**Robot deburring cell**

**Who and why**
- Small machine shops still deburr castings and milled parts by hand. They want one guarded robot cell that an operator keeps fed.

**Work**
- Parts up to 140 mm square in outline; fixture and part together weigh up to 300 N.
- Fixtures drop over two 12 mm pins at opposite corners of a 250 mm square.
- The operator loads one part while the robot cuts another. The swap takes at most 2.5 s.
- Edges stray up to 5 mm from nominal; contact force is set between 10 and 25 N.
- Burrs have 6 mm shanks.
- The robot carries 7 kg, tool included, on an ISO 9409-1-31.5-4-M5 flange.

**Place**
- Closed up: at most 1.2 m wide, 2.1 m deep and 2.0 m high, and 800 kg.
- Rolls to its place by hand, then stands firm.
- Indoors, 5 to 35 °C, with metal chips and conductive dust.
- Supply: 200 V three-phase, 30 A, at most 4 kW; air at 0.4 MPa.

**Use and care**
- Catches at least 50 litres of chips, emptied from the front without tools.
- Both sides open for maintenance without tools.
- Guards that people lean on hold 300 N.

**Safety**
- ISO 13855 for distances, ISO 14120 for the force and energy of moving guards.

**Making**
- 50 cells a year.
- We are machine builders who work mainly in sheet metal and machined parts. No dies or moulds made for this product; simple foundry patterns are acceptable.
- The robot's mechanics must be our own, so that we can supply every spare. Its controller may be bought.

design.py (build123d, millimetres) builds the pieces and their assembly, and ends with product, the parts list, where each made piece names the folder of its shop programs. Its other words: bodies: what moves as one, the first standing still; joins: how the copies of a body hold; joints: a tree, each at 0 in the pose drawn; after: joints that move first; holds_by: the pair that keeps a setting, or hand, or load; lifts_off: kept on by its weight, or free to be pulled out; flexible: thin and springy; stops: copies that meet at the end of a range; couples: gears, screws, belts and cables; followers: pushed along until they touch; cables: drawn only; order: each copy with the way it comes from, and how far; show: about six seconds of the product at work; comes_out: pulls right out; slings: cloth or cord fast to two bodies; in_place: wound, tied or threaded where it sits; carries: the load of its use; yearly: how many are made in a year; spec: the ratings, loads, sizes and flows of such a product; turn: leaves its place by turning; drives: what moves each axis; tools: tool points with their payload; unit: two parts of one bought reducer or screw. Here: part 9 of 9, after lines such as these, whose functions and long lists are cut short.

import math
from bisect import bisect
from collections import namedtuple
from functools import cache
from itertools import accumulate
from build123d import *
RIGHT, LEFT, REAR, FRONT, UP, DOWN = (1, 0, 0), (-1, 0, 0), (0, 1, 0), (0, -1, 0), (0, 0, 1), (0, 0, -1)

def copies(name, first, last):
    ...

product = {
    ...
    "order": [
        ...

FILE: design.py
        {"put": ["Button screw M5x10-33", "Button screw M5x10-34"], "path": [[0, 0, 30], [0, 25, 0], [90, 0, 0], [0, 0, 1000]]},
        {"put": ["Button screw M5x10-35", "Button screw M5x10-36"], "path": [[0, 0, 30], [0, 25, 0], [-130, 0, 0], [0, 0, 1000]]},
        {"group": "roof", "steps": [
            {"put": ["Roof-1"]},
            {"put": ["Stud M4x10-9", "Stud M4x10-10"], "from": UP, "travel": 14},
            {"put": ["Tower base-1", "Green tier-1", "Amber tier-1", "Red tier-1", "Tower cap-1"], "from": UP, "travel": 60},
            {"put": copies("Button screw M4x10", 19, 21), "from": DOWN, "travel": 16},
            {"put": ["Lamp-1"], "from": DOWN, "travel": 60},
            {"put": ["Nut M4-9", "Nut M4-10"], "from": DOWN, "travel": 12},
            {"put": copies("Stud M4x10", 15, 18), "from": REAR, "travel": 14},
            {"put": copies("Roof clip", 1, 4), "from": FRONT, "travel": 14},
            {"put": copies("Nut M4", 15, 18), "from": FRONT, "travel": 12},
        ]},
        {"put": ["@roof"], "from": UP, "travel": 60},
        {"put": copies("Button screw M5x8", 30, 38), "from": UP, "travel": 14},
        {"group": "cart", "steps": [
            {"put": ["Cart tray-1"]},
            {"put": copies("Clinch nut M4", 42, 49), "from": UP, "travel": 8},
            {"put": ["Stud M4x10-13", "Stud M4x10-14"], "from": FRONT, "travel": 14},
            {"put": ["Cart front-1"], "from": FRONT, "travel": 60},
            {"put": ["Handle-7", "Handle-8"], "from": FRONT, "travel": 30},
            {"put": [*copies("Cart castor", 1, 4), *copies("Cart wheel", 1, 4)], "from": DOWN, "travel": 60},
            {"put": copies("Button screw M4x8", 41, 48), "from": DOWN, "travel": 14},
            {"put": ["Interlock key-3"], "from": REAR, "travel": 30},
            {"put": ["Nut M4-13", "Nut M4-14"], "from": REAR, "travel": 12},
        ]},
        {"put": ["@cart"], "from": FRONT, "travel": 680},
    ],
}
